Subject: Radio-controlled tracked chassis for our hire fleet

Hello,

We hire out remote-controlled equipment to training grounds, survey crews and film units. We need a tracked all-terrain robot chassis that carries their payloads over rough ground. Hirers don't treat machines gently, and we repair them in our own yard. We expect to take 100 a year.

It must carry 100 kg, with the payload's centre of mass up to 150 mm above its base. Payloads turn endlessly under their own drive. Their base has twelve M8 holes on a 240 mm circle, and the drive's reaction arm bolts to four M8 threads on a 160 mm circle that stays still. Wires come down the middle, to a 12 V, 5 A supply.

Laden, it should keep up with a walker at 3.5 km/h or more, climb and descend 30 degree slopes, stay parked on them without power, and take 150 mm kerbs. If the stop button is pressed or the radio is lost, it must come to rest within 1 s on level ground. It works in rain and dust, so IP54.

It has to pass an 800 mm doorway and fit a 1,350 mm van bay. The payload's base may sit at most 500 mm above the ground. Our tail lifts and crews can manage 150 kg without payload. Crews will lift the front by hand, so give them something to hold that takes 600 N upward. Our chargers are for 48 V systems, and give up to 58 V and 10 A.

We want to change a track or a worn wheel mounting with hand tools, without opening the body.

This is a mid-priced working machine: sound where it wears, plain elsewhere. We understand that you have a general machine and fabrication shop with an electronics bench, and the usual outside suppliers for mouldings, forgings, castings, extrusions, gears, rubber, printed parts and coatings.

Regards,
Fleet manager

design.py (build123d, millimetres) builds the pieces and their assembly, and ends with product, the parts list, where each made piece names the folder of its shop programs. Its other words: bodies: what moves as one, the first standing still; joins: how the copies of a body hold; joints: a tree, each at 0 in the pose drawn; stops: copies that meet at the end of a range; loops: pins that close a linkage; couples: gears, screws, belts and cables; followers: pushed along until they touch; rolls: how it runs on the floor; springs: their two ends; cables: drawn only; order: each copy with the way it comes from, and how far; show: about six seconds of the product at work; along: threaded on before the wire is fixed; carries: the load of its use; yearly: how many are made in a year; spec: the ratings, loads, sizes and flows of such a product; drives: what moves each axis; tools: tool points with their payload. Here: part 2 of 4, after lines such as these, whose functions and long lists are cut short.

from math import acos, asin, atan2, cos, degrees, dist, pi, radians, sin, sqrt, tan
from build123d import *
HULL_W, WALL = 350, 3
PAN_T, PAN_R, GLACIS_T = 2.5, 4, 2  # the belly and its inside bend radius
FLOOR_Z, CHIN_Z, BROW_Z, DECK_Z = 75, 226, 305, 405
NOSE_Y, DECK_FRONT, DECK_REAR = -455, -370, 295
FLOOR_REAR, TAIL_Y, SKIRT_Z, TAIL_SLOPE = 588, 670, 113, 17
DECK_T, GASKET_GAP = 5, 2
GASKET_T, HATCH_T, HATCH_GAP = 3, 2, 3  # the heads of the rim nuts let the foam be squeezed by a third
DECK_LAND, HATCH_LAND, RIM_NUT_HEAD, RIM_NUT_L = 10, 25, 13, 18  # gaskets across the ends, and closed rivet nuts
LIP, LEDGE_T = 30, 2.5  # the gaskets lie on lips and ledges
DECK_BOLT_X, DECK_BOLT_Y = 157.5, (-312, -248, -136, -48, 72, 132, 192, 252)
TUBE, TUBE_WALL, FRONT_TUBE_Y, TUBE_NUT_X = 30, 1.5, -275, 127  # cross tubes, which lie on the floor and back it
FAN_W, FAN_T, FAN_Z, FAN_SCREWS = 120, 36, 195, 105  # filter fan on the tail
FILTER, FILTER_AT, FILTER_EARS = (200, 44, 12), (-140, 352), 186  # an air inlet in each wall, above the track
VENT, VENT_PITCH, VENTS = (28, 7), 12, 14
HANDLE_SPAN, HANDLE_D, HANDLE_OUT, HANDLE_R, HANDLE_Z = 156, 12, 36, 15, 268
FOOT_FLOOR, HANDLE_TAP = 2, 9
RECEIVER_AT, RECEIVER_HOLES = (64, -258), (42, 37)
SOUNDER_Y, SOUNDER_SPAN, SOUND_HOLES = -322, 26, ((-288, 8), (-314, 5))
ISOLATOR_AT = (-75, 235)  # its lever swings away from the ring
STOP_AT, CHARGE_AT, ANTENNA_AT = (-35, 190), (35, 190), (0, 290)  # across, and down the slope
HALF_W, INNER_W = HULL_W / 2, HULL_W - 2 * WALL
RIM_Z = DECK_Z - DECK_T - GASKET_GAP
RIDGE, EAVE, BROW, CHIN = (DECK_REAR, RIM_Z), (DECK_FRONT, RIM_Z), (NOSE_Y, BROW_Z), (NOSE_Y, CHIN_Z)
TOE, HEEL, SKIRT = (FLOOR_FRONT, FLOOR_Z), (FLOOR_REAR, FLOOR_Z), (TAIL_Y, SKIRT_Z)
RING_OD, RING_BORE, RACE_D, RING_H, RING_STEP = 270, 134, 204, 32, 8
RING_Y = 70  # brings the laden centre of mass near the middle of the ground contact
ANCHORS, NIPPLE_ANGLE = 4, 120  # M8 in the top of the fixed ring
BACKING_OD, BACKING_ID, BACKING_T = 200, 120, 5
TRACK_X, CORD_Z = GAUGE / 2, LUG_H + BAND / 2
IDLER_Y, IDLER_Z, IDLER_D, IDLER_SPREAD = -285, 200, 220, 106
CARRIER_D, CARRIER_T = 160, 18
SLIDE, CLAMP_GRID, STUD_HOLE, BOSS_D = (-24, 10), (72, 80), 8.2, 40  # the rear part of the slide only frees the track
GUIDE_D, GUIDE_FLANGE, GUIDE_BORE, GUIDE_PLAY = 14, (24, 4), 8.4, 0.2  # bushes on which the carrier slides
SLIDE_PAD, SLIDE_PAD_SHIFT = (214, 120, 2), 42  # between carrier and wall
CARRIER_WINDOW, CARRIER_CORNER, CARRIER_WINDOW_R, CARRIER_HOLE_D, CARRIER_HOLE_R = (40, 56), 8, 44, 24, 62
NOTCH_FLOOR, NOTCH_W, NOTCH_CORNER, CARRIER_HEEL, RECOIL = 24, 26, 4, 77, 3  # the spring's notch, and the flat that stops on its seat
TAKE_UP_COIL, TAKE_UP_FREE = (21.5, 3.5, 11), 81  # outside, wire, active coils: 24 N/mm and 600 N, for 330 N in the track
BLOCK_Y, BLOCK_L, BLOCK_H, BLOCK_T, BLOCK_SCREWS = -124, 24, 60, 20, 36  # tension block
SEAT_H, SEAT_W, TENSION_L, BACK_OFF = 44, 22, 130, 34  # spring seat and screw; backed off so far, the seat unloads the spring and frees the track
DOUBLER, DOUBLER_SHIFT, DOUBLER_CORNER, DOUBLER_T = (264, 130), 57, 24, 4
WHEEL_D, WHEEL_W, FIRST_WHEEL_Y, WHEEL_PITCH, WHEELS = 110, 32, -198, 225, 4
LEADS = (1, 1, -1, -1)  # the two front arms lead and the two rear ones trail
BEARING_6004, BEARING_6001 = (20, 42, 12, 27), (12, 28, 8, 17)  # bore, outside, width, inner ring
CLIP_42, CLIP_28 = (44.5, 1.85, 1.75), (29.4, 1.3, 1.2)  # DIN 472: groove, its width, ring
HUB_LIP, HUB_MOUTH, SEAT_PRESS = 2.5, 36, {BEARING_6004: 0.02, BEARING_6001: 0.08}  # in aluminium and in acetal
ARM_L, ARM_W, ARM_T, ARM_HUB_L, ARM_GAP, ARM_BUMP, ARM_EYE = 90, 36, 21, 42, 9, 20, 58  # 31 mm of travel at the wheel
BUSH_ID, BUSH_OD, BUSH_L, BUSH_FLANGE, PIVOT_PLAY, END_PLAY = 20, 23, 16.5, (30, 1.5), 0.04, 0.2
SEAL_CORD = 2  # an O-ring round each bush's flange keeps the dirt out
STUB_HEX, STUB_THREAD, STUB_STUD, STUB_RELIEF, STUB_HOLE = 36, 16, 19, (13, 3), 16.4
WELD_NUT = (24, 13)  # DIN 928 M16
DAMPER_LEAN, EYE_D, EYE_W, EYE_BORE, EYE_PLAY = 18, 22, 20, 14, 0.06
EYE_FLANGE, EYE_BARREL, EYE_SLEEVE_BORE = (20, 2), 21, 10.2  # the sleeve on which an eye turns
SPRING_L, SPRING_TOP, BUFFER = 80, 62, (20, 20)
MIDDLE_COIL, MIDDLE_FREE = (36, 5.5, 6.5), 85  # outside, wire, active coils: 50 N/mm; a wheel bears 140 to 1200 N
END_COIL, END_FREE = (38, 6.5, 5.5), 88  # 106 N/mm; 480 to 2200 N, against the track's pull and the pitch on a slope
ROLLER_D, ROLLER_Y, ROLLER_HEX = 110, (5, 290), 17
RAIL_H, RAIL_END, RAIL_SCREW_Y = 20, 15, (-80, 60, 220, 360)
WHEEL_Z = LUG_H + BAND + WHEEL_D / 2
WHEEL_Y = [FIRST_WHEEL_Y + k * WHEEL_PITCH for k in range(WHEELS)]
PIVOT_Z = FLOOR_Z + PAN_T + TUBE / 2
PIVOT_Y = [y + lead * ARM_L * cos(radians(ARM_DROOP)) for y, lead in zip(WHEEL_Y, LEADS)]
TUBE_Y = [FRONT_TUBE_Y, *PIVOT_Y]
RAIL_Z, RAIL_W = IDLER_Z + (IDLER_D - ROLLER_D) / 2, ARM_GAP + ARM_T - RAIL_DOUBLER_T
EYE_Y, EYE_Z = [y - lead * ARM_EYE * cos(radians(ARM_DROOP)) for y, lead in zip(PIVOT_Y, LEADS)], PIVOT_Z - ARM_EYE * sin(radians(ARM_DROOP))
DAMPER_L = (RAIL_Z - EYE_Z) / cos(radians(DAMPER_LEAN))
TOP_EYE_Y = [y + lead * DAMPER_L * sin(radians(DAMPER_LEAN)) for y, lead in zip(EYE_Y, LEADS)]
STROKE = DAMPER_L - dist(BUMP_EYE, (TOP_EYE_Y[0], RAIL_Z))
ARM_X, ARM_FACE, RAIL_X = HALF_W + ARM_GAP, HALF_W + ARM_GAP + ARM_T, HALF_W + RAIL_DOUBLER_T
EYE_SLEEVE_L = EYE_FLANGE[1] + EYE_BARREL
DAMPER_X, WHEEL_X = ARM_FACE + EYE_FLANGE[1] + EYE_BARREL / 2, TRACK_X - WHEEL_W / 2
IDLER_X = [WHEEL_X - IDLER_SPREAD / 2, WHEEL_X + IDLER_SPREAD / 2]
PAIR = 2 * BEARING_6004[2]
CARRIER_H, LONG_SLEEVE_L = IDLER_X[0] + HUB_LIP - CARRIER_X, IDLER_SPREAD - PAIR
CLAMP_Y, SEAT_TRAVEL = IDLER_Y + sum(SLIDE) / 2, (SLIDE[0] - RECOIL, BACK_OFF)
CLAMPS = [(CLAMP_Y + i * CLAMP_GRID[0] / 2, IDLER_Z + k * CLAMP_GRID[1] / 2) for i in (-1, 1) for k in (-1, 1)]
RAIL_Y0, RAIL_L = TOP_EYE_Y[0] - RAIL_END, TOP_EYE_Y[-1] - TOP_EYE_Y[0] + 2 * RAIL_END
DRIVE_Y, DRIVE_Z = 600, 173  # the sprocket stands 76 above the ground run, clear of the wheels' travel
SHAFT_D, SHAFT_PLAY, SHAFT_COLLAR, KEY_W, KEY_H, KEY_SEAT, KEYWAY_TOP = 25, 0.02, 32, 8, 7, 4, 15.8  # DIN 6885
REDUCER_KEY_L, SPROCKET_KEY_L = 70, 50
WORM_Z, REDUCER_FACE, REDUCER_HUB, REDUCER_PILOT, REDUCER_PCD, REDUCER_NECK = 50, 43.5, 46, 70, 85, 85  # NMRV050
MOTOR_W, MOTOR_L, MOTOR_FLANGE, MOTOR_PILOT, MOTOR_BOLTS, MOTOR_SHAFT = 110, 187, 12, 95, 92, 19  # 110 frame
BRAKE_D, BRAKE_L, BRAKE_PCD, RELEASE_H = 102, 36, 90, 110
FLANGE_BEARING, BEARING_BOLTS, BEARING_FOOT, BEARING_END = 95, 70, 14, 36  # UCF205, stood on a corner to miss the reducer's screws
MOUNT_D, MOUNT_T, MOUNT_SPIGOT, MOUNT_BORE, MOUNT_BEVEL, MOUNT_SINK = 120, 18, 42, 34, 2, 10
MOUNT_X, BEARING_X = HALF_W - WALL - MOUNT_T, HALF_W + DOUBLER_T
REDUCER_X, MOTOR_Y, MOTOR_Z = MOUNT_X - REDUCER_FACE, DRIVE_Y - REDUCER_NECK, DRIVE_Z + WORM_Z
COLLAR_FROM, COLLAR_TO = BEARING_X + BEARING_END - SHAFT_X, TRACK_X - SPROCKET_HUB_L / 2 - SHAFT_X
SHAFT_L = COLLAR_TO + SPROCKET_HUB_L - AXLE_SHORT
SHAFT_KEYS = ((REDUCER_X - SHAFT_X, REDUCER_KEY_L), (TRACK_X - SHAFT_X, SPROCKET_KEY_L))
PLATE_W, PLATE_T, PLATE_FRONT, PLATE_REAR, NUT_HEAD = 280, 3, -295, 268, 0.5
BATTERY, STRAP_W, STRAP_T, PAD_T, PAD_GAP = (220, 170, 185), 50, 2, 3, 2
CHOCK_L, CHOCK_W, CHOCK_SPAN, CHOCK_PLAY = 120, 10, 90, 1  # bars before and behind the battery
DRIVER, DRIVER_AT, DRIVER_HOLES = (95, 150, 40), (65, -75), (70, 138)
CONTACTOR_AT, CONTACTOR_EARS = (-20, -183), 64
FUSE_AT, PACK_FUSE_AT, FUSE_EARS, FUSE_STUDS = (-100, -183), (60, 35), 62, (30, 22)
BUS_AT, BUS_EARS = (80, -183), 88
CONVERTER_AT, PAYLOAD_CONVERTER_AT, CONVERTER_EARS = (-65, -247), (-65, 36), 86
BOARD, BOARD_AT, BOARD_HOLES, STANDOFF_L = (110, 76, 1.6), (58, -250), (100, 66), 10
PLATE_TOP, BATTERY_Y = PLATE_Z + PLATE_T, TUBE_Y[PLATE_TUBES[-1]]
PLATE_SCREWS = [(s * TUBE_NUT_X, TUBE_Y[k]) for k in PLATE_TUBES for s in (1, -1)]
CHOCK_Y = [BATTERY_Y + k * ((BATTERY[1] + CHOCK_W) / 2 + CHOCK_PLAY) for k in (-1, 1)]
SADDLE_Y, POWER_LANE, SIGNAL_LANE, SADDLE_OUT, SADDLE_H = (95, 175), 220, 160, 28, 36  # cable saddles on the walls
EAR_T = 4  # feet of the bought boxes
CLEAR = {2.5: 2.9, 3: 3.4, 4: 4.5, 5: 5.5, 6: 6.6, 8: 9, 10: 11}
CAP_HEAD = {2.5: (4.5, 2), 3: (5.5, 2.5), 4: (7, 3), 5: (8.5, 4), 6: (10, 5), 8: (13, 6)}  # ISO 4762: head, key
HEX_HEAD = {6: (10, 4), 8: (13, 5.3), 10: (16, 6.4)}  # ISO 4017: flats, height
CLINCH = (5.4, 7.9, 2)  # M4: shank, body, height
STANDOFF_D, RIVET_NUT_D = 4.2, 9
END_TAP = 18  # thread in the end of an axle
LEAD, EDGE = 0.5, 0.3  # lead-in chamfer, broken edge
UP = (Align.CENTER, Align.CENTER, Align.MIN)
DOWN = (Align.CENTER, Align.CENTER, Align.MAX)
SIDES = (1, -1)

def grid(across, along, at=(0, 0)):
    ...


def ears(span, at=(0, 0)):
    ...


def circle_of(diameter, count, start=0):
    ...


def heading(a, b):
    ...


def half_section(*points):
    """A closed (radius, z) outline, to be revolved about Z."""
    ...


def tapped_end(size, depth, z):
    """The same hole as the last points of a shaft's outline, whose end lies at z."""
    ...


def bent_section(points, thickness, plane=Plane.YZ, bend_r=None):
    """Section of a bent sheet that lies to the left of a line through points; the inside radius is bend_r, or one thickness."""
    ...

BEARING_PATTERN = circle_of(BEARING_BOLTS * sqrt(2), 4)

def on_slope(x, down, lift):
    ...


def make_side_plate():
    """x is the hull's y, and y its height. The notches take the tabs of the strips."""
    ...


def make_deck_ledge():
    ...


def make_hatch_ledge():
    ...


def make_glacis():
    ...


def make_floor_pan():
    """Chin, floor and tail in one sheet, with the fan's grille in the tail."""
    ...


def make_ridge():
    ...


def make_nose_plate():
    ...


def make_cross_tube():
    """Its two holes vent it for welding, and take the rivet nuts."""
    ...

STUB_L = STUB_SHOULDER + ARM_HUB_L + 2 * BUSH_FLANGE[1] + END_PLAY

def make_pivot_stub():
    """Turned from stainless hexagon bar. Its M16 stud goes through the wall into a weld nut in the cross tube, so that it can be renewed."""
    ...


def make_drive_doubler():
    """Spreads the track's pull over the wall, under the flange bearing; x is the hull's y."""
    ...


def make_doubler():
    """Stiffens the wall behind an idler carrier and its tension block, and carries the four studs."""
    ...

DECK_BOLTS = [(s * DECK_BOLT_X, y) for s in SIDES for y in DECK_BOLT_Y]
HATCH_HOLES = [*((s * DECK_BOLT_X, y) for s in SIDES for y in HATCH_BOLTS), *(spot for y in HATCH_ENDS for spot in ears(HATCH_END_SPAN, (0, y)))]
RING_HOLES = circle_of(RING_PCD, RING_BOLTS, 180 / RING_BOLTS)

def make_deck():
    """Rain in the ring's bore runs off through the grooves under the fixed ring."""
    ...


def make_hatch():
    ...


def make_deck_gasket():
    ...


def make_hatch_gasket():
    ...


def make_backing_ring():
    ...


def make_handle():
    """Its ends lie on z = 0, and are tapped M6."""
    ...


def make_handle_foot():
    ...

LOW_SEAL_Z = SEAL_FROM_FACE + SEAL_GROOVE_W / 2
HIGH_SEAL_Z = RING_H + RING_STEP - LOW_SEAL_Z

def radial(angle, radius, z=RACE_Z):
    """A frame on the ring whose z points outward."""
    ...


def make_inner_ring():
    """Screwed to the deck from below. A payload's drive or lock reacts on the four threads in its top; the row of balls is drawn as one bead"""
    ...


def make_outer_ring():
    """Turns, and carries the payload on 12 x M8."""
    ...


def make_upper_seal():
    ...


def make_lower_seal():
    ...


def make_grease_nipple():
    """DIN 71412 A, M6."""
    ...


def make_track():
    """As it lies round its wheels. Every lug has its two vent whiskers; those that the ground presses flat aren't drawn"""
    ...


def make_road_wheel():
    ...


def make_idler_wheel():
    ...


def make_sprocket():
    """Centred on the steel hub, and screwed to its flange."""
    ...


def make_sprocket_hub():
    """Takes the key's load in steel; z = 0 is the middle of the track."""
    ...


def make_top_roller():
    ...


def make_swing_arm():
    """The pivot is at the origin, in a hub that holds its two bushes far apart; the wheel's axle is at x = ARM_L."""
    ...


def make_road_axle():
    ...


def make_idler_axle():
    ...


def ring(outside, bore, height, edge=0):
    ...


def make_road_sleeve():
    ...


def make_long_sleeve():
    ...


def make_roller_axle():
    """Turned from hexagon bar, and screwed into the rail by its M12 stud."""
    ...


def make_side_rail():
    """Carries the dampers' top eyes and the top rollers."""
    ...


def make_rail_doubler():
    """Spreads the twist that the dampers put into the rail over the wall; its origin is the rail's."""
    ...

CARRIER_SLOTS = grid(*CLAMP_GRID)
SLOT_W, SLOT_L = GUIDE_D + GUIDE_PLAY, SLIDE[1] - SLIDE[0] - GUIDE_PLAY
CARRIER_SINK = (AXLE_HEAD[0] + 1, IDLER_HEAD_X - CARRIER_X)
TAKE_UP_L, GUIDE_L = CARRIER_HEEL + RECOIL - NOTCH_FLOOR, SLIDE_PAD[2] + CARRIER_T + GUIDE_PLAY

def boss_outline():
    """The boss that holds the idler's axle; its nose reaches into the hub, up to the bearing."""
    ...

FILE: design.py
def make_idler_carrier():
    """Slides along x on four guide bushes. The spring in its notch takes up the track's slack; under the drive's pull its heel stops on the spring's seat."""
    with BuildPart() as carrier:
        with BuildSketch():
            Circle(CARRIER_D / 2)
            with Locations(*CARRIER_SLOTS):
                SlotCenterToCenter(SLOT_L, SLOT_W, mode=Mode.SUBTRACT)
            with Locations((-CARRIER_WINDOW_R, 0)):
                RectangleRounded(*CARRIER_WINDOW, CARRIER_CORNER, mode=Mode.SUBTRACT)
            with Locations((NOTCH_FLOOR + CARRIER_D / 2, 0)):
                RectangleRounded(CARRIER_D, NOTCH_W, NOTCH_CORNER, mode=Mode.SUBTRACT)
            with Locations((CARRIER_HEEL + CARRIER_D / 2, 0)):
                Rectangle(CARRIER_D, CARRIER_D, mode=Mode.SUBTRACT)
            with Locations((0, CARRIER_HOLE_R), (0, -CARRIER_HOLE_R)):
                Circle(CARRIER_HOLE_D / 2, mode=Mode.SUBTRACT)
        extrude(amount=CARRIER_T)
        revolve(half_section((0, CARRIER_H), *boss_outline(), (0, CARRIER_T)), Axis.Z)
        with Locations(Location((0, 0, 0), (180, 0, 0))):
            CounterBoreHole(BEARING_6004[0] / 2, CARRIER_SINK[0] / 2, CARRIER_SINK[1])
    return carrier.part


def make_slide_pad():
    """The guide bushes hold it on the wall; carrier and spring seat run on it."""
    with BuildPart() as pad:
        with BuildSketch():
            with Locations((SLIDE_PAD_SHIFT, 0)):
                RectangleRounded(*SLIDE_PAD[:2], DOUBLER_CORNER)
        extrude(amount=SLIDE_PAD[2])
        with GridLocations(*CLAMP_GRID, 2, 2):
            Hole(SLOT_W / 2)
    return pad.part


def top_hat_outline(flange, barrel_d, length):
    """A flanged sleeve, from the end of its barrel to the flange, which lies on z = 0."""
    r, barrel = flange[0] / 2, barrel_d / 2
    return [(barrel - LEAD, length), (barrel, length - LEAD), (barrel, flange[1]), (r - EDGE, flange[1]), (r, flange[1] - EDGE)]


def top_hat(flange, barrel_d, length, bore):
    with BuildPart() as sleeve:
        revolve(half_section((0, length), *top_hat_outline(flange, barrel_d, length), (flange[0] / 2, 0), (0, 0)), Axis.Z)
        Hole(bore / 2)
    return sleeve.part


GUIDE_BUSH = (GUIDE_FLANGE, GUIDE_D, GUIDE_L + GUIDE_FLANGE[1], GUIDE_BORE)


def make_guide_bush():
    """A nut clamps it to the wall, and its flange leaves the carrier free to slide."""
    return top_hat(*GUIDE_BUSH)


def make_spring_seat():
    """The nut of the tension screw; it lies on the slide pad, which keeps it from turning."""
    with BuildPart() as seat:
        Box(BLOCK_L, SEAT_H, SEAT_W, align=UP)
        with Locations(Location((0, 0, SEAT_W / 2), (0, 90, 0))):
            Hole(8 / 2)
    return seat.part


BLOCK_BORE, BLOCK_AXIS = 8.5, SLIDE_PAD[2] + SEAT_W / 2


def make_tension_block():
    with BuildPart() as block:
        Box(BLOCK_L, BLOCK_H, BLOCK_T, align=UP)
        with Locations((0, BLOCK_SCREWS / 2), (0, -BLOCK_SCREWS / 2)):
            Hole(8 / 2)
        with Locations(Location((0, 0, BLOCK_AXIS), (0, 90, 0))):
            Hole(BLOCK_BORE / 2)
    return block.part


def make_bush():
    """Flanged plain bush; the flange lies on z = 0."""
    with BuildPart() as bush:
        Cylinder(BUSH_FLANGE[0] / 2, BUSH_FLANGE[1], align=UP)
        Cylinder(BUSH_OD / 2, BUSH_L - BUSH_FLANGE[1], align=DOWN)
        with Locations((0, 0, BUSH_FLANGE[1])):
            CounterSinkHole(BUSH_ID / 2, BUSH_ID / 2 + LEAD, counter_sink_angle=90)
    return bush.part


def make_pivot_seal():
    with BuildPart() as seal:
        Torus((BUSH_FLANGE[0] + SEAL_CORD) / 2, SEAL_CORD / 2)
    return seal.part


EYE_SLEEVE = (EYE_FLANGE, EYE_BORE - EYE_PLAY, EYE_SLEEVE_L, EYE_SLEEVE_BORE)


def make_eye_sleeve():
    """A bolt clamps it with its flange to the arm or rail, and leaves the damper's eye free."""
    return top_hat(*EYE_SLEEVE)


DAMPER_TUBE, DAMPER_END, PISTON, SEAT_D, SEAT_T, ROD_D = 22, 106, (18, 8), 40, 5, 8
PISTON_LOW, BUFFER_LOW = DAMPER_END - 8, SPRING_TOP + SPRING_L - 4


def make_damper_body():
    """The top eye is at the origin, with its pin along x."""
    with BuildPart() as body:
        with Locations((0, 0, -EYE_D / 2 + 3)):
            Cylinder(12 / 2, 14, align=DOWN)
        tube, seat = DAMPER_TUBE / 2, SPRING_TOP - SEAT_T
        revolve(half_section((0, -18), (tube - 3, -18), (tube, -22), (tube, -seat), (SEAT_D / 2, -seat), (SEAT_D / 2, -SPRING_TOP), (tube, -SPRING_TOP),
                             (tube, -DAMPER_END), (ROD_D / 2 + 0.04, -DAMPER_END), (ROD_D / 2 + 0.04, -PISTON_LOW), (PISTON[0] / 2, -PISTON_LOW),
                             (PISTON[0] / 2, PISTON[1] + STROKE - PISTON_LOW), (0, PISTON[1] + STROKE - PISTON_LOW)), Axis.Z)
        Cylinder(EYE_D / 2, EYE_W, rotation=(0, 90, 0))
        Cylinder(EYE_BORE / 2, EYE_W, rotation=(0, 90, 0), mode=Mode.SUBTRACT)
    return body.part


def make_damper_rod():
    seat, piston = SPRING_TOP + SPRING_L, PISTON[0] / 2 - 0.04
    with BuildPart() as rod:
        revolve(half_section((0, PISTON[1] - PISTON_LOW), (piston, PISTON[1] - PISTON_LOW), (piston, -PISTON_LOW), (ROD_D / 2, -PISTON_LOW), (ROD_D / 2, -BUFFER_LOW),
                             (12, -BUFFER_LOW), (12, -seat), (SEAT_D / 2, -seat), (SEAT_D / 2, -seat - SEAT_T), (7, -seat - SEAT_T - 4), (7, 8 - DAMPER_L), (0, 8 - DAMPER_L)), Axis.Z)
        with Locations((0, 0, -DAMPER_L)):
            Cylinder(EYE_D / 2, EYE_W, rotation=(0, 90, 0))
            Cylinder(EYE_BORE / 2, EYE_W, rotation=(0, 90, 0), mode=Mode.SUBTRACT)
    return rod.part


def make_buffer():
    """Sits on the damper's rod, and meets the tube for the last third of the stroke."""
    return ring(BUFFER[0], ROD_D, BUFFER[1], 2 * LEAD)


def coil_spring(coil, length):
    """As it is fitted, with ground ends."""
    outside, wire, coils = coil
    with BuildPart() as spring:
        with BuildLine():
            path = Helix(length / (coils + 1), length, (outside - wire) / 2)
        with BuildSketch(Plane(path @ 0, z_dir=path % 0)):
            Circle(wire / 2)
        sweep(is_frenet=True)
        Box(2 * outside, 2 * outside, length, align=UP, mode=Mode.INTERSECT)
    return spring.part


def make_spring():
    return coil_spring(MIDDLE_COIL, SPRING_L)


def make_end_spring():
    return coil_spring(END_COIL, SPRING_L)


def make_tension_spring():
    return coil_spring(TAKE_UP_COIL, TAKE_UP_L)


# ================================================================ drive
def shaft_outline():
    r, collar = (SHAFT_D - SHAFT_PLAY) / 2, SHAFT_COLLAR / 2
    return [(r - 1, 0), (r, 1), (r, COLLAR_FROM), (collar, COLLAR_FROM), (collar, COLLAR_TO), (r, COLLAR_TO), (r, SHAFT_L - 1), (r - 1, SHAFT_L)]


def make_drive_shaft():
    """Its collar stops it inward on the flange bearing, and a washer on its inner end stops it outward on the reducer's hollow output."""
    inner_end = [(r, -z) for r, z in tapped_end(10, END_TAP + 2, 0)[::-1]]
    with BuildPart() as shaft:
        revolve(half_section(*inner_end, *shaft_outline(), *tapped_end(10, END_TAP + 2, SHAFT_L)), Axis.Z)
        with BuildSketch(Plane((SHAFT_D / 2 - KEY_SEAT, 0, 0), x_dir=(0, 0, 1), z_dir=(1, 0, 0))):
            for middle, length in SHAFT_KEYS:
                with Locations((middle, 0)):
                    SlotOverall(length, KEY_W)
        extrude(amount=KEY_H, mode=Mode.SUBTRACT)
    return shaft.part


def make_key(length):
    """DIN 6885 A, 8 x 7, as it lies in a shaft along Z."""
    with BuildPart() as key:
        with BuildSketch(Plane((SHAFT_D / 2 - KEY_SEAT, 0, 0), x_dir=(0, 0, 1), z_dir=(1, 0, 0))):
            SlotOverall(length, KEY_W)
        extrude(amount=KEY_H)
    return key.part


MOUNT_RECESS = (REDUCER_PILOT + 0.1, 3)
MOUNT_SCREWS = circle_of(REDUCER_PCD, 4, 45)
SPIGOT_H, MOUNT_HEAD_D = WALL - 0.5, 14


def make_reducer_mount():
    """Centres the reducer by its pilot and itself in the wall; the flange bearing's bolts clamp the wall to it. Its bevel clears the tail's weld."""
    with BuildPart() as mount:
        Cylinder(MOUNT_D / 2, MOUNT_T, align=UP)
        chamfer(mount.edges().sort_by(Axis.Z)[-1], MOUNT_BEVEL)
        Cylinder(MOUNT_SPIGOT / 2, MOUNT_T + SPIGOT_H, align=UP)
        chamfer(mount.edges().sort_by(Axis.Z)[-1], LEAD)
        Hole(MOUNT_BORE / 2)
        Cylinder(MOUNT_RECESS[0] / 2, MOUNT_RECESS[1], align=UP, mode=Mode.SUBTRACT)
        with Locations(*[(x, y, MOUNT_T) for x, y in MOUNT_SCREWS]):
            CounterBoreHole(CLEAR[8] / 2, MOUNT_HEAD_D / 2, MOUNT_SINK)
        with Locations(*BEARING_PATTERN):
            Hole(10 / 2)
    return mount.part


ALONG_X, ALONG_Y = (0, 90, 0), (90, 0, 0)
WORM_SHAFT_D, WORM_D, WORM_L, WORM_WHEEL_D, REDUCER_TAP = 28, 32, 70, 67, 10


def make_reducer_case():
    """NMRV050. The output runs along X through the origin; the motor flange faces -Y."""
    with BuildPart() as case:
        with BuildSketch(Plane.YZ):
            with Locations((0, 12)):
                RectangleRounded(120, 144, 8)
        extrude(amount=REDUCER_FACE - 1, both=True)
        with BuildSketch(Plane.YZ):
            with Locations((0, 12)):
                with GridLocations(106, 130, 2, 2):
                    Rectangle(30, 30)
        extrude(amount=REDUCER_FACE - 12, both=True, mode=Mode.SUBTRACT)
        Cylinder(50, 2 * REDUCER_FACE, rotation=ALONG_X)
        Cylinder(REDUCER_PILOT / 2, 2 * REDUCER_HUB, rotation=ALONG_X)
        with Locations(Plane.XZ.offset(REDUCER_NECK) * Location((0, WORM_Z))):
            Cylinder(33, REDUCER_NECK, align=DOWN)
            Box(MOTOR_W, MOTOR_W, 14, align=DOWN)
            Cylinder(MOTOR_PILOT / 2 + 0.02, 5.5, align=DOWN, mode=Mode.SUBTRACT)
            Cylinder(WORM_SHAFT_D / 2 + 0.04, REDUCER_NECK + 50, align=DOWN, mode=Mode.SUBTRACT)
            with Locations((0, 0, -REDUCER_NECK)):
                Cylinder(WORM_D / 2 + 1, WORM_L + 0.2, mode=Mode.SUBTRACT)
            with GridLocations(MOTOR_BOLTS, MOTOR_BOLTS, 2, 2):
                Cylinder(8 / 2, 14, align=DOWN, mode=Mode.SUBTRACT)
        Cylinder(WORM_WHEEL_D / 2 + 2, 26, rotation=ALONG_X, mode=Mode.SUBTRACT)
        Cylinder(20.04, 2 * REDUCER_HUB, rotation=ALONG_X, mode=Mode.SUBTRACT)
        for s in SIDES:
            with Locations(*[(s * (REDUCER_FACE - REDUCER_TAP / 2), y, z) for y, z in MOUNT_SCREWS]):
                Cylinder(8 / 2, REDUCER_TAP, rotation=ALONG_X, mode=Mode.SUBTRACT)
    return case.part


def make_worm_wheel():
    """The bronze wheel on the reducer's hollow output, 25 H7."""
    with BuildPart() as wheel:
        Cylinder(20, 2 * REDUCER_HUB)
        Cylinder(WORM_WHEEL_D / 2, 25.6)
        Hole(SHAFT_D / 2)
        Box(KEYWAY_TOP, KEY_W, 2 * REDUCER_HUB, align=(Align.MIN, Align.CENTER, Align.CENTER), mode=Mode.SUBTRACT)
    return wheel.part


def make_worm():
    """Its socket takes the motor's shaft; z = 0 is the motor flange, as on the motor."""
    with BuildPart() as worm:
        with Locations((0, 0, 8)):
            Cylinder(WORM_SHAFT_D / 2, REDUCER_NECK + 40, align=UP)
        with Locations((0, 0, REDUCER_NECK)):
            Cylinder(WORM_D / 2, WORM_L)
        Cylinder(MOTOR_SHAFT / 2, 42, align=UP, mode=Mode.SUBTRACT)
        Box(12.3, 6, 42, align=(Align.MIN, Align.CENTER, Align.MIN), mode=Mode.SUBTRACT)
    return worm.part


MOTOR_PLUGS, PLUG_H = ((-22, 22), (22, 16)), 16  # across, diameter: phases, Hall sensors
MOTOR_PLUG_Z = 25 - MOTOR_L
BRAKE_SCREWS = circle_of(BRAKE_PCD, 3, -90)


def make_motor_stator():
    """The flange lies on z = 0 and the shaft points to +Z; its two sockets stand on the +Y face."""
    with BuildPart() as motor:
        with BuildSketch() as outline:
            Rectangle(MOTOR_W, MOTOR_W)
            chamfer(outline.vertices(), 32)
        extrude(amount=-MOTOR_L)
        with BuildSketch():
            RectangleRounded(MOTOR_W, MOTOR_W, 6)
            with GridLocations(MOTOR_BOLTS, MOTOR_BOLTS, 2, 2):
                Circle(CLEAR[8] / 2, mode=Mode.SUBTRACT)
        extrude(amount=-MOTOR_FLANGE)
        Cylinder(MOTOR_PILOT / 2, 5, align=UP)
        for x, d in MOTOR_PLUGS:
            with Locations(Location((x, MOTOR_W / 2 - 1, MOTOR_PLUG_Z), (-90, 0, 0))):
                Cylinder(d / 2, PLUG_H + 1, align=UP)
        with Locations((0, 0, -30)):
            Cylinder(30.5, 120.4, align=DOWN, mode=Mode.SUBTRACT)
        Hole(10.04)
        with Locations(*[(x, y, -MOTOR_L) for x, y in BRAKE_SCREWS]):
            Cylinder(5 / 2, 12, align=UP, mode=Mode.SUBTRACT)
    return motor.part


def make_motor_rotor():
    """With its key, and the square on its tail that takes the brake disc."""
    with BuildPart() as rotor:
        Cylinder(10, MOTOR_L, align=DOWN)
        Cylinder(MOTOR_SHAFT / 2 - 0.01, 40, align=UP)
        with Locations((0, 0, -30.2)):
            Cylinder(30, 120, align=DOWN)
        with Locations((0, 0, 10)):
            Box(12, 6, 28, align=(Align.MIN, Align.CENTER, Align.MIN))
        with Locations((0, 0, -MOTOR_L)):
            Box(12, 12, 14, align=DOWN)
    return rotor.part


def make_brake_magnet():
    """Spring-applied brake; its plate lies on z = 0. The latching release lever, reached through the hatch, frees a dead robot; it is drawn fast"""
    with BuildPart() as brake:
        Cylinder(BRAKE_D / 2, BRAKE_L, align=DOWN)
        with Locations((0, 0, -8)):
            Cylinder(BRAKE_D / 2 + 4, 10, 180, align=(Align.CENTER, Align.MIN, Align.MAX))
        with Locations(Location((0, RELEASE_H, -13), ALONG_Y)):
            Cylinder(4, RELEASE_H - BRAKE_D / 2, align=UP)
            Cylinder(7, 20, align=UP)
        with Locations((0, 0, -4)):
            Cylinder(31, 7.4, align=DOWN, mode=Mode.SUBTRACT)
        Hole(12)
        with Locations(*BRAKE_SCREWS):
            Hole(CLEAR[5] / 2)
    return brake.part


def make_brake_disc():
    with BuildPart() as disc:
        with Locations((0, 0, -4.2)):
            Cylinder(30, 7, align=DOWN)
        Box(12.04, 12.04, 30, mode=Mode.SUBTRACT)
    return disc.part


INSERT_D, GRUB_Z, GRUB_PITCH = 34, BEARING_END - 5, 0.75
GRUBS = [Rot(0, 0, angle) * Location((0, 0, GRUB_Z), ALONG_X) for angle in (0, 120)]


def make_bearing_housing():
    """UCF205, with the insert's outer ring and seals."""
    with BuildPart() as housing:
        with BuildSketch():
            RectangleRounded(FLANGE_BEARING, FLANGE_BEARING, 12)
        extrude(amount=BEARING_FOOT)
        Cone(35, 32, 26, align=UP)
        Hole(INSERT_D / 2 + 0.03)
        with Locations((0, 0, 16)):
            Cylinder(21, 8.1, mode=Mode.SUBTRACT)
        with GridLocations(BEARING_BOLTS, BEARING_BOLTS, 2, 2):
            Hole(6)
    return housing.part


def make_bearing_insert():
    with BuildPart() as insert:
        with Locations((0, 0, BEARING_END)):
            Cylinder(INSERT_D / 2, 34, align=DOWN)
        with Locations((0, 0, 16)):
            Cylinder(20.97, 8)
        Hole(SHAFT_D / 2)
        with Locations(*GRUBS):
            Cylinder(6 / 2, INSERT_D, align=UP, mode=Mode.SUBTRACT)
    return insert.part


# ================================================================ electrics
DRIVER_SCREWS = [spot for s in SIDES for spot in grid(*DRIVER_HOLES, (s * DRIVER_AT[0], DRIVER_AT[1]))]
BOX_SCREWS = [*DRIVER_SCREWS, *ears(CONTACTOR_EARS, CONTACTOR_AT), *ears(BUS_EARS, BUS_AT), *ears(FUSE_EARS, FUSE_AT), *ears(FUSE_EARS, PACK_FUSE_AT),
              *ears(CONVERTER_EARS, CONVERTER_AT), *ears(CONVERTER_EARS, PAYLOAD_CONVERTER_AT)]
STANDOFFS = grid(*BOARD_HOLES, BOARD_AT)
CHOCK_SCREWS = [spot for y in CHOCK_Y for spot in ears(CHOCK_SPAN, (0, y))]


def make_base_plate():
    """Carries the electrics and the battery, and spreads the drivers' heat."""
    with BuildPart() as plate:
        with BuildSketch():
            with Locations((0, (PLATE_FRONT + PLATE_REAR) / 2)):
                RectangleRounded(PLATE_W, PLATE_REAR - PLATE_FRONT, 8)
            with Locations(*ears(BATTERY[0] / 2, (0, BATTERY_Y))):
                RectangleRounded(BATTERY[0] / 2 - 30, BATTERY[1] - 50, 12, mode=Mode.SUBTRACT)
            for spots, d in ((PLATE_SCREWS, CLEAR[6]), (CHOCK_SCREWS, CLEAR[4]), (BOX_SCREWS, CLINCH[0]), (STANDOFFS, STANDOFF_D)):
                with Locations(*spots):
                    Circle(d / 2, mode=Mode.SUBTRACT)
        extrude(amount=PLATE_T)
    return plate.part


STRAP_X, STRAP_Z = BATTERY[0] / 2 + 3, BATTERY[2] + PAD_GAP
STRAP_LINE = [(-PLATE_W / 2, 0), (-STRAP_X, 0), (-STRAP_X, STRAP_Z), (STRAP_X, STRAP_Z), (STRAP_X, 0), (PLATE_W / 2, 0)]


def make_battery_strap():
    with BuildPart() as strap:
        extrude(bent_section(STRAP_LINE, STRAP_T, Plane.XZ), STRAP_W / 2, both=True)
        with Locations(*ears(2 * TUBE_NUT_X)):
            Cylinder(CLEAR[6] / 2, STRAP_T, align=UP, mode=Mode.SUBTRACT)
    return strap.part


def make_battery_chock():
    with BuildPart() as chock:
        Box(CHOCK_L, CHOCK_W, CHOCK_W, align=UP)
        with Locations(*ears(CHOCK_SPAN)):
            Hole(4 / 2)
    return chock.part


def make_battery_pad():
    with BuildPart() as pad:
        with BuildSketch():
            RectangleRounded(BATTERY[0] - 20, STRAP_W, 3)
        extrude(amount=PAD_T)
    return pad.part


BATTERY_SOCKET, BATTERY_SOCKET_AT = (36, 14, 18), (36, 110)  # on the front face: across, and above the plate


def make_battery():
    with BuildPart() as battery:
        Box(*BATTERY, align=UP)
        fillet(battery.edges().filter_by(Axis.Z), 8)
        with Locations((BATTERY_SOCKET_AT[0], -BATTERY[1] / 2, BATTERY_SOCKET_AT[1])):
            Box(*BATTERY_SOCKET, align=(Align.CENTER, Align.MAX, Align.CENTER))
    return battery.part


def footed_box(foot, body, holes, posts=()):
    """A bought unit on a foot with M4 holes; posts are (x, y, width, length, height) terminals and sockets on its top."""
    with BuildPart() as box:
        with BuildSketch():
            RectangleRounded(*foot, 3)
            with Locations(*holes):
                Circle(CLEAR[4] / 2, mode=Mode.SUBTRACT)
        extrude(amount=EAR_T)
        with BuildSketch():
            RectangleRounded(*body[:2], 3)
        extrude(amount=body[2])
        for x, y, w, l, h in posts:
            with Locations((x, y, body[2])):
                if l:
                    Box(w, l, h, align=UP)
                else:
                    Cylinder(w / 2, h, align=UP)
    return box.part


POST_H = 10
DRIVER_PORTS = {"plus": (-14, -48), "minus": (14, -48), "signal": (35, -48), "phases": (-15, 48), "hall": (28, 48)}


def make_motor_driver():
    sizes = {"plus": (14, 14), "minus": (14, 14), "signal": (16, 8), "phases": (44, 14), "hall": (16, 8)}
    posts = [(*DRIVER_PORTS[port], *size, POST_H) for port, size in sizes.items()]
    fins = [(x, 0, 2, 64, POST_H - 2) for x in range(-40, 41, 10)]
    return footed_box(DRIVER[:2], (DRIVER[0], DRIVER[1] - 26, DRIVER[2]), grid(*DRIVER_HOLES), posts + fins)


CONTACTOR_H, FUSE_H, BUS_H, CONVERTER_H = 58, 26, 16, 30


def make_contactor():
    return footed_box((CONTACTOR_EARS + 12, 40), (48, 40, CONTACTOR_H), ears(CONTACTOR_EARS), [(-13, 6, 12, 0, POST_H), (13, 6, 12, 0, POST_H), (0, -13, 14, 8, POST_H)])


def make_fuse_holder():
    studs, fuses = [(x, y, 10, 0, POST_H) for x, y in grid(*FUSE_STUDS)], [(0, s * FUSE_STUDS[1] / 2, 16, 12, 6) for s in SIDES]
    return footed_box((FUSE_EARS + 12, 44), (48, 44, FUSE_H), ears(FUSE_EARS), studs + fuses)


BUS_STUDS = (-30, -18, -6, 6, 18, 30)


def make_bus_bar():
    return footed_box((BUS_EARS + 12, 24), (74, 24, BUS_H), ears(BUS_EARS), [(x, 0, 10, 0, POST_H) for x in BUS_STUDS])


def make_converter():
    fins = [(x, 0, 2, 56, 6) for x in range(-12, 13, 6)]
    return footed_box((CONVERTER_EARS + 12, 60), (72, 60, CONVERTER_H), ears(CONVERTER_EARS), [(-26, 0, 12, 34, POST_H), (26, 0, 12, 34, POST_H), *fins])


def make_control_board():
    with BuildPart() as board:
        with BuildSketch():
            Rectangle(*BOARD[:2])
            with GridLocations(*BOARD_HOLES, 2, 2):
                Circle(3.2 / 2, mode=Mode.SUBTRACT)
        extrude(amount=BOARD[2])
    return board.part


def make_cable_saddle():
    """Self-adhesive; the cables run through it along x."""
    with BuildPart() as saddle:
        with BuildSketch(Plane.YZ):
            with Locations((0, SADDLE_OUT / 2)):
                RectangleRounded(SADDLE_H, SADDLE_OUT, 4)
                RectangleRounded(SADDLE_H - 4, SADDLE_OUT - 4, 3, mode=Mode.SUBTRACT)
        extrude(amount=4, both=True)
        Box(25, SADDLE_H, 2, align=UP)
    return saddle.part


VENT_TAP = 11


def make_fan():
    """Its gasket lies on z = 0, and it blows toward that side."""
    with BuildPart() as fan:
        with BuildSketch():
            RectangleRounded(FAN_W, FAN_W, 6)
            Circle(FAN_W / 2 - 2, mode=Mode.SUBTRACT)
        extrude(amount=FAN_T)
        with Locations((0, 0, FAN_T)):
            Cylinder(21, 25, align=DOWN)
            Box(FAN_W, 5, 3, align=DOWN)
            Box(5, FAN_W, 3, align=DOWN)
        with Locations((0, 0, FAN_T - 14)), PolarLocations(37, 7):
            Box(36, 22, 1.5, rotation=(40, 0, 0))
        with GridLocations(FAN_SCREWS, FAN_SCREWS, 2, 2):
            Cylinder(4 / 2, VENT_TAP, align=UP, mode=Mode.SUBTRACT)
    return fan.part


def make_air_filter():
    """A frame with louvres that shed water back out through the wall's slots; its mat is left out"""
    window = (VENTS * VENT_PITCH, VENT[0] + 6)
    with BuildPart() as frame:
        with BuildSketch():
            RectangleRounded(*FILTER[:2], 4)
            RectangleRounded(*window, 2, mode=Mode.SUBTRACT)
        extrude(amount=FILTER[2])
        with Locations((0, 0, FILTER[2] / 2)), GridLocations(0, 8, 1, 3):
            Box(window[0] + 4, 1.2, FILTER[2], rotation=(-40, 0, 0))
        with Locations(*ears(FILTER_EARS)):
            Cylinder(4 / 2, VENT_TAP, align=UP, mode=Mode.SUBTRACT)
    return frame.part


RECEIVER_H, SOUNDER_H = 20, 22


def make_receiver():
    """Hangs under the deck from z = 0."""
    with BuildPart() as receiver:
        Box(RECEIVER_HOLES[0] + 14, RECEIVER_HOLES[1] + 14, RECEIVER_H, align=DOWN)
        fillet(receiver.edges().filter_by(Axis.Z), 4)
        with GridLocations(*RECEIVER_HOLES, 2, 2):
            Cylinder(4 / 2, 9, align=DOWN, mode=Mode.SUBTRACT)
    return receiver.part


def make_sounder():
    """Its sealed face closes the deck's sound holes from below."""
    with BuildPart() as sounder:
        with Locations((0, 17)):
            Box(36, 50, SOUNDER_H, align=DOWN)
        fillet(sounder.edges().filter_by(Axis.Z), 5)
        with Locations(*ears(SOUNDER_SPAN)):
            Cylinder(2.5 / 2, 7, align=DOWN, mode=Mode.SUBTRACT)
    return sounder.part


PANEL_THREAD = 22
ISOLATOR_DEEP, KNOB_Z = 42, 24


def make_isolator():
    """Goes through the deck from below; z = 0 is the deck's underside."""
    with BuildPart() as body:
        Box(48, 48, ISOLATOR_DEEP, align=DOWN)
        fillet(body.edges().filter_by(Axis.Z), 8)
        Cylinder(PANEL_THREAD / 2, 18, align=UP)
        with Locations((-13, 0, -ISOLATOR_DEEP), (13, 0, -ISOLATOR_DEEP)):
            Cylinder(6, POST_H, align=DOWN)
        with Locations((0, 0, 18)):
            Cylinder(7.05, 30, align=DOWN, mode=Mode.SUBTRACT)
        with Locations((0, 0, -12)):
            Cylinder(10.05, 4.1, align=UP, mode=Mode.SUBTRACT)
    return body.part


def make_isolator_key():
    with BuildPart() as key:
        with Locations((0, 0, -12)):
            Cylinder(7, KNOB_Z + 16, align=UP)
            Cylinder(10, 4, align=UP)
        with Locations((0, 0, KNOB_Z)):
            Cylinder(15, 11, align=UP)
        fillet(key.edges().sort_by(Axis.Z)[-1], 3)
        with BuildSketch(Plane.XY.offset(KNOB_Z + 2)):
            with Locations((-18, 0)):
                SlotOverall(36, 10)
        extrude(amount=7)
    return key.part


def panel_fitting(head, deep, bore=0):
    """A 22 mm fitting that goes in from outside: its collar (diameter, height) lies on z = 0."""
    with BuildPart() as fitting:
        Cylinder(head[0] / 2, head[1], align=UP)
        chamfer(fitting.edges().sort_by(Axis.Z)[-1], 1)
        Cylinder(PANEL_THREAD / 2, 14, align=DOWN)
        Cylinder(10, deep, align=DOWN)
        if bore:
            with Locations((0, 0, head[1])):
                Cylinder(bore / 2, head[1] + 10, align=DOWN, mode=Mode.SUBTRACT)
    return fitting.part


STOP_DEEP, STOP_TRAVEL, SOCKET_DEEP = 38, 4, 24


def make_stop_switch():
    return panel_fitting((29, 10), STOP_DEEP, 14.1)


def make_stop_button():
    with BuildPart() as button:
        revolve(half_section((0, STOP_TRAVEL - 10), (7, STOP_TRAVEL - 10), (7, 16), (20, 18), (20, 27), (0, 27)), Axis.Z)
        fillet(button.edges().sort_by(Axis.Z)[-1], 5)
    return button.part


def make_socket():
    """Keyed, sealed round socket with its cap."""
    return panel_fitting((29, 14), SOCKET_DEEP)


def make_antenna():
    with BuildPart() as antenna:
        revolve(half_section((0, -12), (3, -12), (3, 0), (7, 0), (7, 12), (5, 16), (4, 62), (0, 63)), Axis.Z)
    return antenna.part


# ================================================================ standard parts
def make_nut(size, flats, height):
    with BuildPart() as nut:
        with BuildSketch():
            RegularPolygon(flats / 2, 6, major_radius=False)
            Circle(size / 2, mode=Mode.SUBTRACT)
        extrude(amount=height)
    return nut.part


def make_lock_nut():
    """ISO 7040 M8."""
    with BuildPart() as nut:
        add(make_nut(8, 13, 6.8))
        Cylinder(6.1, 9.2, align=UP)
        Hole(8 / 2)
    return nut.part


def shank(size, length):
    tip = min(0.6, size * 0.12)
    return [(0, -length), (size / 2 - tip, -length), (size / 2, tip - length), (size / 2, 0)]


def socket_screw(outline, top, key, deep):
    with BuildPart() as screw:
        revolve(half_section(*outline, (0, top)), Axis.Z)
        with BuildSketch(Plane.XY.offset(top)):
            RegularPolygon(key / 2, 6, major_radius=False)
        extrude(amount=-deep, mode=Mode.SUBTRACT)
    return screw.part


def make_cap_screw(size, length):
    head, key = CAP_HEAD[size]
    return socket_screw([*shank(size, length), (head / 2, 0), (head / 2, size * 0.9), (head / 2 - size * 0.1, size)], size, key, size * 0.55)


def make_set_screw():
    return socket_screw(shank(6, 6), 0, 3, 3)


STUD_L = 45


def make_weld_screw():
    with BuildPart() as screw:
        revolve(half_section(*shank(8, STUD_L), (9, 0), (9, 3), (0, 3)), Axis.Z)
    return screw.part

def make_weld_nut():
    with BuildPart() as nut:
        with BuildSketch():
            RectangleRounded(WELD_NUT[0], WELD_NUT[0], 1)
            Circle(STUB_THREAD / 2, mode=Mode.SUBTRACT)
        extrude(amount=WELD_NUT[1])
    return nut.part


def make_hex_bolt(size, length):
    flats, height = HEX_HEAD[size]
    corner = flats / sqrt(3)
    with BuildPart() as bolt:
        with BuildSketch():
            RegularPolygon(flats / 2, 6, major_radius=False)
        extrude(amount=height)
        revolve(half_section((0, 0), (corner + 1, 0), (corner + 1, height * 0.7), (flats / 2 - 0.2, height), (0, height)), Axis.Z, mode=Mode.INTERSECT)
        revolve(half_section(*shank(size, length), (0, 0)), Axis.Z)
    return bolt.part


def make_pan_screw():
    """ISO 7045 M4 x 12."""
    with BuildPart() as screw:
        revolve(half_section(*shank(4, 12), (4, 0), (4, 3.1), (0, 3.1)), Axis.Z)
        fillet(screw.edges().sort_by(Axis.Z)[-1], 1.8)
        with Locations((0, 0, 3.1)):
            Box(3.8, 0.9, 2, align=DOWN, mode=Mode.SUBTRACT)
            Box(0.9, 3.8, 2, align=DOWN, mode=Mode.SUBTRACT)
    return screw.part


def collared(size, shank_d, shank_l, body_d, body_h):
    with BuildPart() as nut:
        Cylinder(body_d / 2, body_h, align=UP)
        Cylinder(shank_d / 2, shank_l, align=DOWN)
        Hole(size / 2)
    return nut.part


def make_clinch_nut():
    return collared(4, CLINCH[0], 0.9, *CLINCH[1:])


def make_rim_nut():
    """Closed at its end, so that no water follows the bolt; the cover is clamped to its head."""
    with BuildPart() as nut:
        Cylinder(RIM_NUT_HEAD / 2, GASKET_GAP, align=UP)
        Cylinder(RIVET_NUT_D / 2, RIM_NUT_L, align=DOWN)
        with Locations((0, 0, GASKET_GAP)):
            Hole(6 / 2, GASKET_GAP + RIM_NUT_L - 1)
    return nut.part


def make_rivet_nut():
    return collared(6, RIVET_NUT_D, 12, 12, NUT_HEAD)


def make_inner_race(bearing):
    return ring(bearing[3], bearing[0], bearing[2], EDGE)


def make_outer_race(bearing):
    return ring(bearing[1], bearing[3] + 0.06, bearing[2], EDGE)


def make_circlip(bearing, clip):
    with BuildPart() as circlip:
        add(ring(clip[0], bearing[1] * 0.87, clip[2]))
        Box(clip[0], clip[0] / 5, clip[2], align=(Align.MIN, Align.CENTER, Align.MIN), mode=Mode.SUBTRACT)
    return circlip.part


# ================================================================ places
def outward(s, x, y, z, angle=0):
    """A frame on side s whose z points away from the hull, and whose x is turned by angle from +y toward +z."""
    return Plane((s * x, y, z), x_dir=(0, cos(radians(angle)), sin(radians(angle))), z_dir=(s, 0, 0)).location


def inward(s, x, y, z):
    return Plane((s * x, y, z), x_dir=(0, 1, 0), z_dir=(-s, 0, 0)).location


def damper_frame(s, k):
    return Location((s * DAMPER_X, TOP_EYE_Y[k], RAIL_Z), (-LEADS[k] * DAMPER_LEAN, 0, 0))


def on_tail(x, z, out=0):
    """A frame on the tail's outside whose z points away from the hull."""
    return Location((x, TAIL_Y + out, z), (-90, 0, 0))


def filter_frame(s):
    """On the inside of a wall, with its y upward."""
    return Plane((s * INNER_W / 2, *FILTER_AT), x_dir=(0, -s, 0), z_dir=(-s, 0, 0)).location


def motor_frame(s):
    return Plane((s * REDUCER_X, MOTOR_Y, MOTOR_Z), x_dir=(-1, 0, 0), z_dir=(0, 1, 0)).location


def on_nose(x, out, z=HANDLE_Z):
    return Location((x, NOSE_Y - out, z), (90, 0, 0))


FLIP = Location((0, 0, 0), (180, 0, 0))
ON_DECK = Location((0, RING_Y, DECK_Z))
HATCH_TOP = GASKET_GAP + HATCH_T
UNDER_DECK = DECK_Z - DECK_T
STATIONS = [(s, k) for s in SIDES for k in range(WHEELS)]
END_STATIONS, MIDDLE_STATIONS = ([(s, k) for s, k in STATIONS if (k in (0, WHEELS - 1)) == end] for end in (True, False))
SPRING_FOOT, BUFFER_FOOT = Location((0, 0, -SPRING_TOP - SPRING_L)), Location((0, 0, -BUFFER_LOW))
SEAL_X = (ARM_X - BUSH_FLANGE[1] + SEAL_CORD / 2, ARM_X + ARM_HUB_L + BUSH_FLANGE[1] + END_PLAY - SEAL_CORD / 2)  # drawn round, into the arm's faces
ROLLERS = [(s, y) for s in SIDES for y in ROLLER_Y]
HUBS = [*((s, WHEEL_X, WHEEL_Y[k], WHEEL_Z) for s, k in STATIONS), *((s, x, IDLER_Y, IDLER_Z) for s in SIDES for x in IDLER_X)]
AXLE_ENDS = [*((s, WHEEL_X + HUB_LIP + PAIR, WHEEL_Y[k], WHEEL_Z) for s, k in STATIONS), *((s, IDLER_X[1] + HUB_LIP + PAIR, IDLER_Y, IDLER_Z) for s in SIDES)]
COVER_BOLTS = [*(Location((x, y, DECK_Z)) for x, y in DECK_BOLTS), *(on_slope(x, y, HATCH_TOP) for x, y in HATCH_HOLES)]
RIM_NUT_PLACES = [*(Location((x, y, RIM_Z)) for x, y in DECK_BOLTS), *(on_slope(x, y, 0) for x, y in HATCH_HOLES)]
EYES = [outward(s, ARM_FACE, y, z) for s, k in STATIONS for y, z in ((TOP_EYE_Y[k], RAIL_Z), (EYE_Y[k], EYE_Z))]
TENSION_X, TENSION_HEAD_Y, SEAT_Y = HALF_W + BLOCK_AXIS, BLOCK_Y + BLOCK_L / 2 + END_PLAY, IDLER_Y + CARRIER_HEEL + RECOIL
INSERTS = [outward(s, BEARING_X, DRIVE_Y, DRIVE_Z, 90) for s in SIDES]
VENT_SCREWS = [*(outward(s, HALF_W, y, z) for s in SIDES for y, z in ears(FILTER_EARS, FILTER_AT)), *(on_tail(x, z) for x, z in grid(FAN_SCREWS, FAN_SCREWS, (0, FAN_Z)))]
WASHER_T, M10_WASHER_T, THICK_WASHER_T, PIVOT_WASHER_T, HUB_WASHER_T, ROLLER_WASHER_T = 1.6, 2, 4, 3, 5, 3
PANEL_NUTS = [Location((*ISOLATOR_AT, DECK_Z)), Location((0, RING_Y, UNDER_DECK)) * FLIP, *(on_slope(*at, GASKET_GAP) * FLIP for at in (STOP_AT, CHARGE_AT))]

if __name__ == "__main__":
    tube, stub, doubler, foot, track = make_cross_tube(), make_pivot_stub(), make_doubler(), make_handle_foot(), make_track()
    arm, bush, road_axle, road_sleeve, road_wheel = make_swing_arm(), make_bush(), make_road_axle(), make_road_sleeve(), make_road_wheel()
    damper, rod, spring, eye_sleeve, rail, rail_doubler = make_damper_body(), make_damper_rod(), make_spring(), make_eye_sleeve(), make_side_rail(), make_rail_doubler()
    roller, roller_axle, carrier, block = make_top_roller(), make_roller_axle(), make_idler_carrier(), make_tension_block()
    idler, idler_axle, long_sleeve, stud = make_idler_wheel(), make_idler_axle(), make_long_sleeve(), make_weld_screw()
    inner_6004, outer_6004, clip_42 = make_inner_race(BEARING_6004), make_outer_race(BEARING_6004), make_circlip(BEARING_6004, CLIP_42)
    inner_6001, outer_6001, clip_28 = make_inner_race(BEARING_6001), make_outer_race(BEARING_6001), make_circlip(BEARING_6001, CLIP_28)
    sprocket, shaft, mount, long_key, short_key = make_sprocket(), make_drive_shaft(), make_reducer_mount(), make_key(REDUCER_KEY_L), make_key(SPROCKET_KEY_L)
    case, worm, worm_wheel, stator, rotor = make_reducer_case(), make_worm(), make_worm_wheel(), make_motor_stator(), make_motor_rotor()
    magnet, disc, housing, insert, grub = make_brake_magnet(), make_brake_disc(), make_bearing_housing(), make_bearing_insert(), make_set_screw()
    driver, socket, pan_screw, fuse_holder, converter = make_motor_driver(), make_socket(), make_pan_screw(), make_fuse_holder(), make_converter()
    end_spring, buffer, seal, weld_nut, drive_doubler, hub = make_end_spring(), make_buffer(), make_pivot_seal(), make_weld_nut(), make_drive_doubler(), make_sprocket_hub()
    slide_pad, guide, seat, tension_spring, air_filter = make_slide_pad(), make_guide_bush(), make_spring_seat(), make_tension_spring(), make_air_filter()
    clinch_nut, rim_nut, rivet_nut, lock_nut, panel_nut = make_clinch_nut(), make_rim_nut(), make_rivet_nut(), make_lock_nut(), make_nut(PANEL_THREAD, 27, 4)
    washer_6, washer_10, standoff = ring(12, 6.4, WASHER_T), ring(20, 10.5, M10_WASHER_T), ring(STANDOFF_D, 3, STANDOFF_L)
    axle_washer, pivot_washer, hub_washer, roller_washer = ring(25, 10.5, THICK_WASHER_T), ring(ARM_W, 8.4, PIVOT_WASHER_T), ring(32, 10.5, HUB_WASHER_T), ring(16, 6.4, ROLLER_WASHER_T)
    side, deck_ledge, hatch_ledge, saddle, chock = make_side_plate(), make_deck_ledge(), make_hatch_ledge(), make_cable_saddle(), make_battery_chock()
    cap = {size: make_cap_screw(*size) for size in ((2.5, 10), (3, 6), (4, 10), (5, 45), (6, 12), (6, 16), (8, 16), (8, 20), (8, 25), (8, TENSION_L))}
    bolt = {size: make_hex_bolt(*size) for size in ((6, 12), (6, 20), (8, 16), (10, 20), (10, 40))}
    assembly = Compound(children=[
        *[Location(Plane.YZ.offset(x)) * side for x in (INNER_W / 2, -HALF_W)],  # Side plate
        *[Location((s * DECK_BOLT_X, 0, RIM_Z - LEDGE_T)) * deck_ledge for s in SIDES],  # Deck ledge
        *[on_slope(s * DECK_BOLT_X, 0, -LEDGE_T) * hatch_ledge for s in SIDES],  # Hatch ledge
        Location((0, *TOE)) * make_floor_pan(),  # Floor pan-1
        Location((0, *EAVE)) * make_glacis(),  # Glacis-1
        on_nose(0, -WALL, (BROW_Z + CHIN_Z) / 2) * make_nose_plate(),  # Nose plate-1
        Location((0, *RIDGE)) * make_ridge(),  # Ridge-1
        *[Location((0, y, PIVOT_Z)) * tube for y in TUBE_Y],  # Cross tube
        *[inward(s, INNER_W / 2, PIVOT_Y[k], PIVOT_Z) * weld_nut for s, k in STATIONS],  # Pivot nut
        *[outward(s, HALF_W, DRIVE_Y, DRIVE_Z) * drive_doubler for s in SIDES],  # Drive doubler
        *[outward(s, HALF_W, RAIL_Y0, RAIL_Z) * rail_doubler for s in SIDES],  # Rail doubler
        *[inward(s, INNER_W / 2, CLAMP_Y, IDLER_Z) * doubler for s in SIDES],  # Doubler
        *[inward(s, INNER_W / 2 - DOUBLER_T, y, z) * stud for s in SIDES for y, z in CLAMPS],  # Clamp stud
        *[place * rim_nut for place in RIM_NUT_PLACES],  # Rim nut
        *[Location((x, y, PIVOT_Z + TUBE / 2)) * rivet_nut for x, y in PLATE_SCREWS],  # Rivet nut
        on_nose(0, FOOT_FLOOR) * make_handle(),  # Handle-1
        *[on_nose(s * HANDLE_SPAN / 2, 0) * foot for s in SIDES],  # Handle foot
        *[on_nose(s * HANDLE_SPAN / 2, -WALL) * FLIP * cap[6, 12] for s in SIDES],  # Handle screw
        Location((0, 0, RIM_Z)) * make_deck_gasket(),  # Deck gasket-1
        Location((0, 0, UNDER_DECK)) * make_deck(),  # Deck-1
        on_slope(0, 0, 0) * make_hatch_gasket(),  # Hatch gasket-1
        on_slope(0, 0, GASKET_GAP) * make_hatch(),  # Hatch-1
        *[place * washer_6 for place in COVER_BOLTS],  # Cover washer
        *[place * Location((0, 0, WASHER_T)) * bolt[6, 20] for place in COVER_BOLTS],  # Cover bolt
        *[filter_frame(s) * air_filter for s in SIDES],  # Air filter
        on_tail(0, FAN_Z, -PAN_T) * FLIP * make_fan(),  # Fan-1
        *[place * pan_screw for place in VENT_SCREWS],  # Vent screw

        ON_DECK * make_inner_ring(),  # Inner ring-1
        ON_DECK * make_outer_ring(),  # Outer ring-1
        ON_DECK * radial(NIPPLE_ANGLE, RING_OD / 2) * make_grease_nipple(),  # Grease nipple-1
        Location((0, RING_Y, DECK_Z + HIGH_SEAL_Z)) * make_upper_seal(),  # Upper seal-1
        Location((0, RING_Y, DECK_Z + LOW_SEAL_Z)) * make_lower_seal(),  # Lower seal-1
        Location((0, RING_Y, UNDER_DECK - BACKING_T)) * make_backing_ring(),  # Backing ring-1
        *[Location((x, RING_Y + y, UNDER_DECK - BACKING_T)) * FLIP * cap[8, 20] for x, y in RING_HOLES],  # Ring screw

        *[Location((s * TRACK_X, 0, 0)) * track for s in SIDES],  # Track
        *[outward(s, RAIL_X, RAIL_Y0, RAIL_Z) * rail for s in SIDES],  # Side rail
        *[inward(s, INNER_W / 2, y, RAIL_Z) * cap[8, 20] for s in SIDES for y in RAIL_SCREW_Y],  # Rail screw
        *[outward(s, HALF_W, PIVOT_Y[k], PIVOT_Z) * stub for s, k in STATIONS],  # Pivot stub
        *[outward(s, ARM_X, PIVOT_Y[k], PIVOT_Z, heading((PIVOT_Y[k], PIVOT_Z), (WHEEL_Y[k], WHEEL_Z))) * arm for s, k in STATIONS],  # Swing arm
        *[inward(s, ARM_X, PIVOT_Y[k], PIVOT_Z) * bush for s, k in STATIONS],  # Inner bush
        *[outward(s, ARM_X + ARM_HUB_L, PIVOT_Y[k], PIVOT_Z) * bush for s, k in STATIONS],  # Outer bush
        *[outward(s, x, PIVOT_Y[k], PIVOT_Z) * seal for s, k in STATIONS for x in SEAL_X],  # Pivot seal
        *[outward(s, HALF_W + STUB_L, PIVOT_Y[k], PIVOT_Z) * pivot_washer for s, k in STATIONS],  # Pivot washer
        *[outward(s, HALF_W + STUB_L + PIVOT_WASHER_T, PIVOT_Y[k], PIVOT_Z) * bolt[8, 16] for s, k in STATIONS],  # Pivot bolt
        *[outward(s, ARM_X, WHEEL_Y[k], WHEEL_Z) * road_axle for s, k in STATIONS],  # Road axle
        *[outward(s, ARM_FACE, WHEEL_Y[k], WHEEL_Z) * road_sleeve for s, k in STATIONS],  # Road sleeve
        *[outward(s, TRACK_X, WHEEL_Y[k], WHEEL_Z) * road_wheel for s, k in STATIONS],  # Road wheel
        *[outward(s, x + HUB_LIP + n * PAIR / 2, y, z) * inner_6004 for s, x, y, z in HUBS for n in (0, 1)],  # Wheel bearing inner
        *[outward(s, x + HUB_LIP + n * PAIR / 2, y, z) * outer_6004 for s, x, y, z in HUBS for n in (0, 1)],  # Wheel bearing outer
        *[outward(s, x + HUB_LIP + PAIR, y, z) * clip_42 for s, x, y, z in HUBS],  # Wheel circlip
        *[outward(*end) * axle_washer for end in AXLE_ENDS],  # Axle washer
        *[outward(*end) * Location((0, 0, THICK_WASHER_T)) * bolt[10, 20] for end in AXLE_ENDS],  # Axle bolt
        *[damper_frame(s, k) * damper for s, k in MIDDLE_STATIONS],  # Damper body
        *[damper_frame(s, k) * rod for s, k in MIDDLE_STATIONS],  # Damper rod
        *[damper_frame(s, k) * BUFFER_FOOT * buffer for s, k in MIDDLE_STATIONS],  # Buffer
        *[damper_frame(s, k) * SPRING_FOOT * spring for s, k in MIDDLE_STATIONS],  # Spring
        *[damper_frame(s, k) * damper for s, k in END_STATIONS],  # End damper body
        *[damper_frame(s, k) * rod for s, k in END_STATIONS],  # End damper rod
        *[damper_frame(s, k) * BUFFER_FOOT * buffer for s, k in END_STATIONS],  # End buffer
        *[damper_frame(s, k) * SPRING_FOOT * end_spring for s, k in END_STATIONS],  # End spring
        *[eye * eye_sleeve for eye in EYES],  # Eye sleeve
        *[eye * Location((0, 0, EYE_SLEEVE_L)) * washer_10 for eye in EYES],  # Eye washer
        *[eye * Location((0, 0, EYE_SLEEVE_L + M10_WASHER_T)) * bolt[10, 40] for eye in EYES],  # Eye bolt
        *[outward(s, ARM_FACE, y, RAIL_Z) * roller_axle for s, y in ROLLERS],  # Roller axle
        *[outward(s, WHEEL_X, y, RAIL_Z) * roller for s, y in ROLLERS],  # Top roller
        *[outward(s, TRACK_X - n * BEARING_6001[2], y, RAIL_Z) * inner_6001 for s, y in ROLLERS for n in (1, 0)],  # Roller bearing inner
        *[outward(s, TRACK_X - n * BEARING_6001[2], y, RAIL_Z) * outer_6001 for s, y in ROLLERS for n in (1, 0)],  # Roller bearing outer
        *[outward(s, TRACK_X + BEARING_6001[2], y, RAIL_Z) * clip_28 for s, y in ROLLERS],  # Roller circlip
        *[outward(s, TRACK_X + BEARING_6001[2], y, RAIL_Z) * roller_washer for s, y in ROLLERS],  # Roller washer
        *[outward(s, TRACK_X + BEARING_6001[2] + ROLLER_WASHER_T, y, RAIL_Z) * bolt[6, 12] for s, y in ROLLERS],  # Roller bolt
